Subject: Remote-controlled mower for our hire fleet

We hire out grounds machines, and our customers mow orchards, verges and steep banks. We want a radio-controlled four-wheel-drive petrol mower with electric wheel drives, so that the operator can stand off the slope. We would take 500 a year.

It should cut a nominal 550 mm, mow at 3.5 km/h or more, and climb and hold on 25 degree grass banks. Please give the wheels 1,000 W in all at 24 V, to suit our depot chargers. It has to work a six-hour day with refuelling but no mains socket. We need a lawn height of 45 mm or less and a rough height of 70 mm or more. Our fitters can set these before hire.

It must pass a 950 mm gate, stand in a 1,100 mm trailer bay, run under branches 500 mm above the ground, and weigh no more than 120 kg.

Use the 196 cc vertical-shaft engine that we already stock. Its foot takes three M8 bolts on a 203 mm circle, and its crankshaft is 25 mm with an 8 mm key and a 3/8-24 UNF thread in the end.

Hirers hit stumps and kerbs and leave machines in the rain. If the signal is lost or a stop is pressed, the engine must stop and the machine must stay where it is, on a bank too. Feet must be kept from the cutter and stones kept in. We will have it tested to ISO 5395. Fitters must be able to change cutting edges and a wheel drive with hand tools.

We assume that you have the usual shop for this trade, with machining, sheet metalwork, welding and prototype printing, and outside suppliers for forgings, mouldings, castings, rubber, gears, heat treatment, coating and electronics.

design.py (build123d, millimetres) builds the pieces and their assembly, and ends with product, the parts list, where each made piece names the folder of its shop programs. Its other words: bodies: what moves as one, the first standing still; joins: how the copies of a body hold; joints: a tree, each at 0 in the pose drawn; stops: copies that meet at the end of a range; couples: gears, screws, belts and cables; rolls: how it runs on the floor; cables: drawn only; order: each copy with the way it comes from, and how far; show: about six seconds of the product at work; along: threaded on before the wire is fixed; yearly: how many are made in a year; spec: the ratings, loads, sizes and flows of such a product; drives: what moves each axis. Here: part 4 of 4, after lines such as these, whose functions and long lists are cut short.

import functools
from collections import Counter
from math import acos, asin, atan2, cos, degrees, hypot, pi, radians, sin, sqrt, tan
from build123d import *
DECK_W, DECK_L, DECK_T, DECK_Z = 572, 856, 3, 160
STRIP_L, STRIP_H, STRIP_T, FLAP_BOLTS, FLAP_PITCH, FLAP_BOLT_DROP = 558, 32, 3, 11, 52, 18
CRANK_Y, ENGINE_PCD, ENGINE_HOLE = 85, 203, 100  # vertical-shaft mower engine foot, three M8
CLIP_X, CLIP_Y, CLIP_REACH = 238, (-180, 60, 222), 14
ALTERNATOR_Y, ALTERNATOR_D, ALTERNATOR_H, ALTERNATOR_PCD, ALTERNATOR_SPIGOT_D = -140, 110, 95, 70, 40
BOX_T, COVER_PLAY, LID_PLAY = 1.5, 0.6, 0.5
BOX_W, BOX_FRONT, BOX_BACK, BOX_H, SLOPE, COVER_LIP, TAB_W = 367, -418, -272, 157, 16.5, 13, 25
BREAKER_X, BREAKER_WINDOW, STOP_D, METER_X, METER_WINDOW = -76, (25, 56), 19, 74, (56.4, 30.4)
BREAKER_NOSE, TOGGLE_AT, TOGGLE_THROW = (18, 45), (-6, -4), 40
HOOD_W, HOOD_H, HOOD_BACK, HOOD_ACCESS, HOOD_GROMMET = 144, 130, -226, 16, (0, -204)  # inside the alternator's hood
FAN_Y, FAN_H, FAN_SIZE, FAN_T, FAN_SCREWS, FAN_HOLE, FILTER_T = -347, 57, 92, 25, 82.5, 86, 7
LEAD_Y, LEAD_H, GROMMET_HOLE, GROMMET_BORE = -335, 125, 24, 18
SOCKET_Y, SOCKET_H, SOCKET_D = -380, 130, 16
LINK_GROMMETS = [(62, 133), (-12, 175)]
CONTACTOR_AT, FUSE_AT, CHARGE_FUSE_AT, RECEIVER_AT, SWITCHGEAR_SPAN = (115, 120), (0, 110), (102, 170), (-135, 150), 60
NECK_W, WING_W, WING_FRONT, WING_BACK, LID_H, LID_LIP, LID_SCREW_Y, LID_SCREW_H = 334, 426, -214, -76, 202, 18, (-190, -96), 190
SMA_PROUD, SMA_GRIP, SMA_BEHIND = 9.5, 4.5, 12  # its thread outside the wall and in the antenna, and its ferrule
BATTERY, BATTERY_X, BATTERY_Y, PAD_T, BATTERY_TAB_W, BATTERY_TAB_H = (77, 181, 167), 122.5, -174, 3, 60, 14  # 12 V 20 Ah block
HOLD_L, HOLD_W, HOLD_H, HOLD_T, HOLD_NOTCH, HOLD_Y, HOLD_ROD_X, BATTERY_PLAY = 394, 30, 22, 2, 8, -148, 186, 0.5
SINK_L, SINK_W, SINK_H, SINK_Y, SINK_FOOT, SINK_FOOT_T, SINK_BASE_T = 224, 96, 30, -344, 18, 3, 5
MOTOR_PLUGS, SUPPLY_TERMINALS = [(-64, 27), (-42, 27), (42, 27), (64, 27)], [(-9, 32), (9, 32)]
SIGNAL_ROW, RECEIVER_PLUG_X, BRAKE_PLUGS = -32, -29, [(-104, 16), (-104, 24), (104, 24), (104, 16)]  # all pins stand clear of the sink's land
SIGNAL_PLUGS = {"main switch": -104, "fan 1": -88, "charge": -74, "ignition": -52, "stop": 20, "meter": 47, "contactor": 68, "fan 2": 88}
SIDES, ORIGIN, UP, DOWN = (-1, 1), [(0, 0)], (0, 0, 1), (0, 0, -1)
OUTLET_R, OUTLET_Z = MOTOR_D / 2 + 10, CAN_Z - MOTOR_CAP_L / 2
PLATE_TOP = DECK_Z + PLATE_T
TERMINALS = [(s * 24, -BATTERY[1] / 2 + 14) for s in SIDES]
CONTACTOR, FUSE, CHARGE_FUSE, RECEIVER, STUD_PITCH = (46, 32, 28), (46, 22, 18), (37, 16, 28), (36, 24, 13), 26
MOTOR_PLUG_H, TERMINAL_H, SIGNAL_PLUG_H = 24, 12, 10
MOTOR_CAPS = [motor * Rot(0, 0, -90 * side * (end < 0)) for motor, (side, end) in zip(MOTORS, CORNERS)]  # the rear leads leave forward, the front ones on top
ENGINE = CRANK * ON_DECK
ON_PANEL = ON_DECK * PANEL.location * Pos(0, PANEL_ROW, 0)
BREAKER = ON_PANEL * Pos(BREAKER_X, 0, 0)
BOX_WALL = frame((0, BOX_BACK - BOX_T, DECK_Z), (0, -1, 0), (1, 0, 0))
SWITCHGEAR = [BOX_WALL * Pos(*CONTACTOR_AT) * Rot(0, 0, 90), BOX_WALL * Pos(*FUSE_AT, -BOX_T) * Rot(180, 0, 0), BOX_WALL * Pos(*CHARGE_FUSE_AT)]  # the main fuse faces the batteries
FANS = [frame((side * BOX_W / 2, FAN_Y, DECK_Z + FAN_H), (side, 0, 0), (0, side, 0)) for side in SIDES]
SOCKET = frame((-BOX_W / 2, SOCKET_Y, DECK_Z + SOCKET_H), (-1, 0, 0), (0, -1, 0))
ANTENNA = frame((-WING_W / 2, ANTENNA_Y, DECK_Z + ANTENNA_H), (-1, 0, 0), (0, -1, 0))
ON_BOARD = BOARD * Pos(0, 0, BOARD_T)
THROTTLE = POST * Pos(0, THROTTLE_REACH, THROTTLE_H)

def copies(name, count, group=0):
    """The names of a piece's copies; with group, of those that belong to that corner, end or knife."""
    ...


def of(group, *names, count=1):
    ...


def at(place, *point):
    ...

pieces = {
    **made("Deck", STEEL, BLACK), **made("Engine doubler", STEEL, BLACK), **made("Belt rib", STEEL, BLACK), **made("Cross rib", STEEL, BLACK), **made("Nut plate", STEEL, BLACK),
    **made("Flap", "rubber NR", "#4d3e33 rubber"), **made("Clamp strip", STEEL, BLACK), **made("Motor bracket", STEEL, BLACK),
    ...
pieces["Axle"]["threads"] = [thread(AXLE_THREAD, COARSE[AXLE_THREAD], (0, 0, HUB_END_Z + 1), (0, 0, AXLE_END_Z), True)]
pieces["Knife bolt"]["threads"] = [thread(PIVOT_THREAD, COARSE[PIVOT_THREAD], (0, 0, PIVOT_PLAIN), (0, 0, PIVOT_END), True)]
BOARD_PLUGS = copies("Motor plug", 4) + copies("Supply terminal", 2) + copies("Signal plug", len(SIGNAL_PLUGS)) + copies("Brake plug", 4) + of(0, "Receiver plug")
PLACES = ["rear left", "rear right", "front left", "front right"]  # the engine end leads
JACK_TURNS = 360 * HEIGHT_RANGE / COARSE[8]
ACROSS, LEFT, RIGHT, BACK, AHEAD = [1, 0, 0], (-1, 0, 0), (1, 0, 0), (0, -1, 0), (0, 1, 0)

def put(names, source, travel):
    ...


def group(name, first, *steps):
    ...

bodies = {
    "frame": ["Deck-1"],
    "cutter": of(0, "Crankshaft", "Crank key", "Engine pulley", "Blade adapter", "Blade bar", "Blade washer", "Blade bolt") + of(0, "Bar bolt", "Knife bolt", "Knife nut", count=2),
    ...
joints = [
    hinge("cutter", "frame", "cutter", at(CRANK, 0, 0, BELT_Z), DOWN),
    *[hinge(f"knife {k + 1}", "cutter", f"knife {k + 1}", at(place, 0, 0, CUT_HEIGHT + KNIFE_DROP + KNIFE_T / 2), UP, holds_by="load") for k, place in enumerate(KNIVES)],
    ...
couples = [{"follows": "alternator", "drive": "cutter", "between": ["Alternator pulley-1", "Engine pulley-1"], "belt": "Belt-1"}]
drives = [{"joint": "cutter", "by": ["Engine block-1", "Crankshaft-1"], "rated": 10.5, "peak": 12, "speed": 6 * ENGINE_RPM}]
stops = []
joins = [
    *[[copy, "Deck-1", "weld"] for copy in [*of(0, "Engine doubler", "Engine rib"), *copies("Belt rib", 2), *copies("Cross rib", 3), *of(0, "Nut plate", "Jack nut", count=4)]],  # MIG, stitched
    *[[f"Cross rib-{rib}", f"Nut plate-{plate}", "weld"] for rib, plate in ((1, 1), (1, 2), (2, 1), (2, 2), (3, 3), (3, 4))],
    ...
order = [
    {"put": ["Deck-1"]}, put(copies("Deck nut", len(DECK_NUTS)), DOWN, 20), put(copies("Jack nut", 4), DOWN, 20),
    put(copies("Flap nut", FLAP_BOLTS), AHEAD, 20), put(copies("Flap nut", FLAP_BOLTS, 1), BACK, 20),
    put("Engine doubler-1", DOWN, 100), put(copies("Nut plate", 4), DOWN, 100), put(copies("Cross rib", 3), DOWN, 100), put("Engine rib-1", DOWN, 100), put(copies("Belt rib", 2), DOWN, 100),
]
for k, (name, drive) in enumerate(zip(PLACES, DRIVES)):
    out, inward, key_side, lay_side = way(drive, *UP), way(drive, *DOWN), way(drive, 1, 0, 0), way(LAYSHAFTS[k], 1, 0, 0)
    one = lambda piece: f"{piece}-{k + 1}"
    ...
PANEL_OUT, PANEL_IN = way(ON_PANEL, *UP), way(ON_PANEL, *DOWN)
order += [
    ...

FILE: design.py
    *[step for k, outward in enumerate((BACK, AHEAD)) for step in (put(of(k, "Flap"), outward, 30), put(of(k, "Clamp strip"), outward, 30), put(copies("Flap bolt", FLAP_BOLTS, k), outward, 30))],
    group("battery box", "Battery box-1", put("Battery floor-1", DOWN, 20), put("Alternator hood-1", UP, 210), put(copies("Lid nut", 2), RIGHT, 15), put(copies("Lid nut", 2, 1), LEFT, 15),
          put("Antenna socket-1", RIGHT, 20), put("Antenna nut-1", LEFT, 15), put("Antenna-1", LEFT, 15),
          put("Grommet-5", UP, 15), put("Rating plate-1", RIGHT, 10), put(copies("Battery pad", 2), UP, 210)),
    put("@battery box", UP, 280), put(copies("Box bolt", 4), UP, 30),
    group("control box", "Control box-1", put(copies("Cover nut", 2), AHEAD, 15), put(copies("Cover nut", 2, 1), PANEL_IN, 15), put(of(0, "Wall nut", "Rail nut", count=2) + copies("Wall nut", 2, 2), AHEAD, 15), put(copies("Wall nut", 2, 1), BACK, 160),
          put("Grommet-1", LEFT, 15), put("Grommet-2", RIGHT, 15), put(copies("Grommet", 2, 1), BACK, 15),
          put("Fan-1", RIGHT, 40), put("Fan filter-1", LEFT, 20), put(copies("Fan screw", 4), LEFT, 45), put(copies("Fan nut", 4), RIGHT, 15),
          put("Fan-2", LEFT, 40), put("Fan filter-2", RIGHT, 20), put(copies("Fan screw", 4, 1), RIGHT, 45), put(copies("Fan nut", 4, 1), LEFT, 15),
          put("Charge socket-1", LEFT, 30), put("Socket nut-1", RIGHT, 30), put("Receiver-1", BACK, 160),
          put("Contactor-1", BACK, 160), put(copies("Switchgear screw", 2), BACK, 160), put("Fuse-1", AHEAD, 20), put(copies("Switchgear screw", 2, 1), AHEAD, 30)),
    put("@control box", UP, 220), put(copies("Box bolt", 4, 1), UP, 30),
    group("driver", "Heat sink-1", put("Thermal pad-1", UP, 15),
          group("board", "Driver board-1", put(BOARD_PLUGS, UP, 15)),
          put("@board", UP, 20), put(copies("Board screw", 8), UP, 40)),
    put("@driver", BACK, 160), put(copies("Sink bolt", 4), UP, 60), {"put": copies("Cable tie", 2), "in_place": "tied"},
    put("Charge fuse-1", BACK, 160), put(copies("Switchgear screw", 2, 2), BACK, 160),
    group("switch bracket", "Breaker bracket-1", put("Drip tray-1", PANEL_IN, 40)),
    put("@switch bracket", BACK, 160), put(copies("Rail screw", 2), BACK, 160), put(of(0, "Main switch", "Main switch toggle"), PANEL_OUT, 90),
    put(copies("Cable clip", 6), UP, 20), put(copies("Clip bolt", 6), UP, 30),
    put("Throttle post-1", UP, 30), put(copies("Post bolt", 2), UP, 30), put(of(0, "Throttle housing", "Throttle lever"), AHEAD, 30), put(copies("Throttle screw", 2), BACK, 30),
    *[step for k in range(2) for step in (group(f"rod {k + 1}", of(k, "Battery rod"), put(of(k, "Rod nut"), DOWN, 30)), put(f"@rod {k + 1}", UP, 220))], put(copies("Battery nut", 2), DOWN, 90),
    put(copies("Battery", 2), UP, 210), put("Battery bar-1", UP, 40), put(copies("Battery nut", 2, 1), UP, 30),
    group("panel", "Control cover-1", put("Switch gasket-1", PANEL_IN, 20), put("Battery meter-1", PANEL_OUT, 30), put(of(0, "Stop button", "Stop plunger"), PANEL_OUT, 45), put("Stop button nut-1", PANEL_IN, 45)),
    put("@panel", PANEL_OUT, 200), put(copies("Cover screw", 2), BACK, 20), put(copies("Cover screw", 2, 1), PANEL_OUT, 20),
    group("lid", "Battery lid-1", put("Lid seal-1", DOWN, 25)),
    put("@lid", UP, 40), put(copies("Lid screw", 2), LEFT, 20), put(copies("Lid screw", 2, 1), RIGHT, 20),
    put(of(0, "Transmitter", "Transmitter handle"), UP, 30),
]


BEND = 3.4  # a cable's bend radius, in diameters
FLEX_R, SWAN_R, LOOP_R = 28, 34, 40  # where the motors' leads follow the cutting height: they bend on 4 diameters or more over its whole range
BOWDEN_R, BOWDEN_DROP = 70, 120  # the throttle's push-pull cable sweeps to the engine in one wide bend


def course(body, d, *corners):
    """Points and headings of a cable that runs straight from corner to corner, with a bend at each; (x, y, z, r) gives one a radius of its own."""
    points, radii = [Vector(corner[:3]) for corner in corners], [corner[3] if len(corner) > 3 else BEND * d for corner in corners]
    ways = [(b - a).normalized() for a, b in zip(points, points[1:])]
    through = [(points[0], ways[0])]
    for corner, r, before, after in zip(points[1:], radii[1:], ways, ways[1:]):
        half = radians(before.get_angle(after)) / 2
        middle = (corner + (after - before).normalized() * r * (1 / cos(half) - 1), (before + after).normalized())
        through += [(corner - before * r * tan(half), before), *[middle] * (half > 0.45), (corner + after * r * tan(half), after)]
    through.append((points[-1], ways[-1]))
    apart = [a for a, b in zip(through[1:], through[2:]) if min((a[0] - other[0]).length for other in (b, through[0])) > 3]
    return [[body, [round(v, 2) for v in point], [round(v, 3) for v in heading]] for point, heading in [through[0], *apart, through[-1]]]


def cable(d, colour, *corners, tail=()):
    return {"d": d, "finish": f"{colour} rubber", "through": [*course("frame", d, *corners), *tail]}


def from_plug(name, height):
    """A signal lead's first run, straight up from its plug to that height."""
    x, y, z = at(ON_BOARD, (SIGNAL_PLUGS | {"receiver": RECEIVER_PLUG_X})[name], SIGNAL_ROW, SIGNAL_PLUG_H)
    return (x, y, z), (x, y, height)


def motor_leads(side):
    """Both leads of one side: through the wall's grommet one above the other, round behind the rear motor, and one along the deck."""
    rear, front, loop_x, deck_x, deck_z = (side + 1) // 2, (side + 5) // 2, side * (BOX_W / 2 + 21.5), side * (CLIP_X - CLIP_REACH), DECK_Z + 5
    starts, brakes, swan_y = [], [], 262  # the front lead rises in a swan neck, beyond its last clip
    for (x, y), brake, rise in zip(MOTOR_PLUGS[::-side], BRAKE_PLUGS[1 + rear::side], (-3.7, 3.7)):
        plug, brake_plug, z = at(ON_BOARD, x, y, MOTOR_PLUG_H), at(ON_BOARD, *brake, SIGNAL_PLUG_H), DECK_Z + LEAD_H + rise
        starts.append([plug, (x, plug[1], z - 32), (side * (118 - rise / 3), LEAD_Y, z - 32), (side * (156 - rise / 3), LEAD_Y, z), (loop_x, LEAD_Y, z, FLEX_R)])  # under the main switch, over the fan
        sheath, arch = at(ON_BOARD, x, y - 4.8, MOTOR_PLUG_H), plug[2] + 12  # the brake's cores leave the lead's sheath at its plug
        brakes.append(cable(2.5, "black", brake_plug, (*brake_plug[:2], arch), (*sheath[:2], arch), sheath))
    behind, on_top = at(MOTOR_CAPS[rear], 0, OUTLET_R, OUTLET_Z), at(MOTOR_CAPS[front], -9 * side, OUTLET_R - 4, OUTLET_Z)
    tail = lambda k, end, r, *steps: course(f"{PLACES[k]} drive", 7, *[(end[0], end[1] + y, end[2] + z, r) for y, z in steps], end)
    return [cable(7, "black", *starts[0], (loop_x, -313, 299), tail=tail(rear, behind, LOOP_R, (24, 72), (LOOP_R, 60), (LOOP_R, 0))),
            cable(7, "black", *starts[1], (loop_x + 4 * side, -306, 334), (side * 242, -258, 296), (deck_x, -222, deck_z),
                  (deck_x, swan_y, deck_z, SWAN_R), (deck_x, swan_y, 212, SWAN_R), (deck_x, swan_y - 16, 230), tail=tail(front, on_top, SWAN_R, (-78, -16), (-78, 18), (-30, 18))), *brakes]


# Electrics, inside the boxes
# Power, 24 V, 52 A rated and 100 A peak: two 12 V 20 Ah blocks in series, held at their float voltage of 27.4 V by the alternator (18 A).
#   Plus runs through the 100 A fuse and the 100 A contactor to the driver board, and minus straight to it, in 16 mm2. Neither pole is on the frame.
# Motors: 13 A each. The two of a side share one H-bridge, but each has a shunt of its own, and the bridge backs off when either reaches 25 A, or the board 85 C.
#   Each has an XT60 plug and a lead of 2 x 2.5 mm2, with two thin cores for its brake. They have no encoders.
# Brakes: 1 N m on each rotor, which is 47 N m a wheel against the 22 of a 30 degree bank. Springs set them; 0.25 A each, from two outputs of the board, lifts them.
# Control, 24 V, 1.5 A: 6 mm2 from the contactor's live stud to the main switch, whose 3 A guards the thin wires behind it.
#   It feeds the meter and the regulators, and through the stop button the contactor's coil, the brakes, the ignition relay and both fans.
# Charging, 2 A: from the socket through a diode on the board, the second way of the main switch's plug and the 3 A charge fuse to that live stud.
#   It passes by the main switch, so the batteries charge with the mower switched off.
# 12 V, 0.2 A (gate drivers) and 5 V, 0.1 A (controller, shunt amplifiers, receiver) come from those regulators.
# The receiver's antenna stands outside the steel boxes, on a socket at the end of a 50 ohm pigtail.
# The receiver gives speed, steering and the engine's stop switch. With the sticks centred the bridges slow the mower into the batteries, and then the brakes set.
# Stop button, the transmitter's stop switch, a lost signal or the main switch: the bridges open, the brakes set, the contactor drops,
#   and the relay falls back and shorts the magneto through the two-core ignition lead.
# The left fan blows in and the right one out, along the heat sink's fins.
POLE_Y, POLE_Z, LINK_Y = BATTERY_Y + TERMINALS[0][1], DECK_Z + LINK_GROMMETS[1][1], HOLD_Y - 24
INNER_POLE, OUTER_POLE = (BATTERY_X + x for x, _ in TERMINALS)
FUSE_Z, STUD_X, STUD_Z, STUD_Y = DECK_Z + FUSE_AT[1], STUD_PITCH / 2, PLATE_TOP + ALTERNATOR_H + 6, ALTERNATOR_Y - 30
MINUS, PLUS = (at(ON_BOARD, x, y, TERMINAL_H) for x, y in SUPPLY_TERMINALS)
LIVE_STUD, LOAD_STUD = (at(SWITCHGEAR[0], x, 4.5, CONTACTOR[2] + 4) for x in (STUD_X, -STUD_X))
COIL, RADIO = at(SWITCHGEAR[0], 0, CONTACTOR[1] / 2, CONTACTOR[2] / 2), at(BOX_WALL, *RECEIVER_AT, RECEIVER[2])
TAP, SWITCHED = at(SWITCHGEAR[0], STUD_X, 0, CONTACTOR[2] + 5), at(BREAKER, 0, 56, -38)
CHARGE_TAP, CHARGE_PIN = at(SWITCHGEAR[0], STUD_X + 5.2, 0, CONTACTOR[2] + 2.5), at(ON_BOARD, SIGNAL_PLUGS["main switch"] + 2.6, SIGNAL_ROW, SIGNAL_PLUG_H)
CHARGE_LIVE, CHARGE_FUSED = (at(SWITCHGEAR[2], x, y, CHARGE_FUSE[2] + 2.5) for x, y in ((STUD_X, -4.5), (-STUD_X - 5.2, 0)))
CHARGE_X, CHARGE_Y, CHARGE_Z = 28, SINK_Y - 8, 222  # the charging lead drops between stop button and meter, and crosses the board under the other leads
COAX, FERRULE = at(BOX_WALL, RECEIVER_AT[0], RECEIVER_AT[1] + RECEIVER[1] / 2, RECEIVER[2] / 2), at(ANTENNA, 0, 0, -SMA_BEHIND)
WALL_Y, FEED_X, KILL_X, HOOD_Y, KILL_Z = BOX_BACK - 20, LINK_GROMMETS[0][0], LINK_GROMMETS[1][0] - 5, HOOD_GROMMET[1], DECK_Z + HOOD_H - 11
COAX_R, COAX_X, COAX_Z, COAX_TOP, NECK_X, WING_X = 10, LINK_GROMMETS[1][0] - 1, POLE_Z + 6.5, POLE_Z + 16, BOX_T + 2 - NECK_W / 2, 12 - HOLD_ROD_X
COAX_CORNERS = [(*COAX[:2], COAX_TOP), (-40, COAX[1], COAX_TOP), (COAX_X, WALL_Y - 4, COAX_Z), (COAX_X, BOX_BACK + 16, COAX_Z), (-80, BOX_BACK + 4, COAX_Z), (NECK_X, BOX_BACK + 4, COAX_Z),
                (NECK_X, WING_FRONT + 10, COAX_Z), (WING_X, WING_FRONT + 30, FERRULE[2]), (WING_X, *FERRULE[1:])]
cables = [
    cable(7, "black", (-OUTER_POLE, POLE_Y + 5, POLE_Z), (-OUTER_POLE, LINK_Y, POLE_Z), (OUTER_POLE, LINK_Y, POLE_Z), (OUTER_POLE, POLE_Y + 5, POLE_Z)),
    cable(7, "red", (5.8 - INNER_POLE, POLE_Y, POLE_Z), (-50, POLE_Y, POLE_Z), (-50, POLE_Y, FUSE_Z), (-STUD_X - 5.2, POLE_Y, FUSE_Z)),
    cable(7, "red", (STUD_X + 5.2, POLE_Y, FUSE_Z), (FEED_X, POLE_Y + 4, LIVE_STUD[2]), (FEED_X, *LIVE_STUD[1:]), LIVE_STUD),
    cable(7, "red", LOAD_STUD, (*PLUS[:2], LOAD_STUD[2]), PLUS),
    cable(7, "black", (INNER_POLE - 5.8, POLE_Y, POLE_Z), (MINUS[0], POLE_Y + 2, POLE_Z), (*MINUS[:2], POLE_Z), MINUS),
    cable(5, "red", (-12, STUD_Y, STUD_Z), (-4, HOOD_Y, STUD_Z), (-4, HOOD_Y, 316), (STUD_X, POLE_Y + 2, 316), (STUD_X, POLE_Y + 1, FUSE_Z + 4.5)),
    cable(5, "black", (12, STUD_Y, STUD_Z), (4, HOOD_Y, STUD_Z), (4, HOOD_Y, POLE_Z), (INNER_POLE, -222, POLE_Z), (INNER_POLE, POLE_Y + 5, POLE_Z)),
    *motor_leads(-1), *motor_leads(1),
    cable(4.5, "red", TAP, (TAP[0], -345, TAP[2] + 6), (TAP[0], -396, TAP[2] + 6), at(BREAKER, 0, -64, -38), at(BREAKER, 0, -40, -38)),
    cable(2.5, "red", *from_plug("main switch", 250), (-108, SINK_Y + SIGNAL_ROW, 285), (-108, *SWITCHED[1:]), SWITCHED, at(BREAKER, 0, 40, -38)),
    cable(4.5, "red", CHARGE_TAP, CHARGE_LIVE),
    cable(2.5, "red", CHARGE_FUSED, (CHARGE_X, *CHARGE_FUSED[1:]), (CHARGE_X, CHARGE_Y, 270), (CHARGE_X, CHARGE_Y, CHARGE_Z), (CHARGE_PIN[0], CHARGE_Y, CHARGE_Z), (*CHARGE_PIN[:2], CHARGE_Z), CHARGE_PIN),
    cable(3, "black", *from_plug("contactor", 240), (COIL[0] - 18, COIL[1], 240), (COIL[0] - 18, *COIL[1:]), COIL),
    cable(3, "black", *from_plug("receiver", 232), (-120, -356, 232), (RADIO[0], -305, 232), (RADIO[0], -305, RADIO[2]), RADIO),
    # the antenna's pigtail: over the breaker bracket, through the grommet, and round the left battery, which lifts out past it
    cable(1.8, "black", COAX, *[(*corner, COAX_R) for corner in COAX_CORNERS], FERRULE),
    *[cable(3, "black", *from_plug(f"fan {k + 1}", 228), (side * 112, -392, 228), at(FANS[k], -41 * side, 28, -BOX_T - FAN_T)) for k, side in enumerate(SIDES)],
    cable(3, "black", *from_plug("charge", 238), (-120, -392, 238), (-125, SOCKET_Y, DECK_Z + SOCKET_H), at(SOCKET, 0, 0, -18)),
    # the cover's two leads have a loop, so that it comes off before they are unplugged
    cable(3, "black", *from_plug("meter", 240), (115, -402, 240), (115, -402, 272), at(ON_PANEL, METER_X - 19, -8, -66), at(ON_PANEL, METER_X - 19, -8, -20)),
    cable(3, "black", *from_plug("stop", 232), (-40, -402, 232), (-40, -402, 262), at(ON_PANEL, 0, 0, -80), at(ON_PANEL, 0, 0, -35)),
    cable(3, "black", *from_plug("ignition", 240), (-20, -335, 240), (-20, WALL_Y, 240), (KILL_X, WALL_Y, POLE_Z), (KILL_X, -240, POLE_Z), (-4, HOOD_Y + 5, POLE_Z), (0, HOOD_Y + 5, KILL_Z),
          (0, WING_BACK + 20, KILL_Z), (0, CRANK_Y - 88, KILL_Z - 11)),
    cable(5, "black", at(THROTTLE, 0, -12, -40), (*at(THROTTLE, 0, -12, -40 - BOWDEN_DROP), BOWDEN_R), at(ENGINE, 72, -50.5, 65)),  # the throttle's Bowden cable
]

product = {
    "name": "Radio-controlled four-wheel-drive mower",
    "yearly": 500,
    "pieces": pieces, "bodies": bodies, "joins": joins, "joints": joints, "stops": stops, "couples": couples, "drives": drives, "cables": cables, "order": order,
    "rolls": {"along": [0, 1, 0], "wheels": [[f"{name} wheel", f"Tyre-{k + 1}"] for k, name in enumerate(PLACES)]},
    "show": [
        {"move": {"main switch": -2 * TOGGLE_THROW, "throttle": -25}, "seconds": 0.6},
        {"move": {"cutter": 1440, "roll": 700}, "seconds": 2, "steady": True},
        {"move": {"cutter": 2880, "roll": 0}, "seconds": 2, "steady": True},
        {"move": {"stop": 3, "throttle": 0}, "seconds": 0.3},
        {"move": {f"{name} jack": JACK_TURNS for name in PLACES}, "seconds": 0.8},
        {"move": {f"{name} jack": 0 for name in PLACES}, "seconds": 0.8},
    ],
    "spec": {"size": [1000, 830, None], "grams": 111000, "volts": 24, "watts": 1000, "loads": [{"joint": "rear left wheel", "newton_metres": drives[1]["peak"]}]},
}
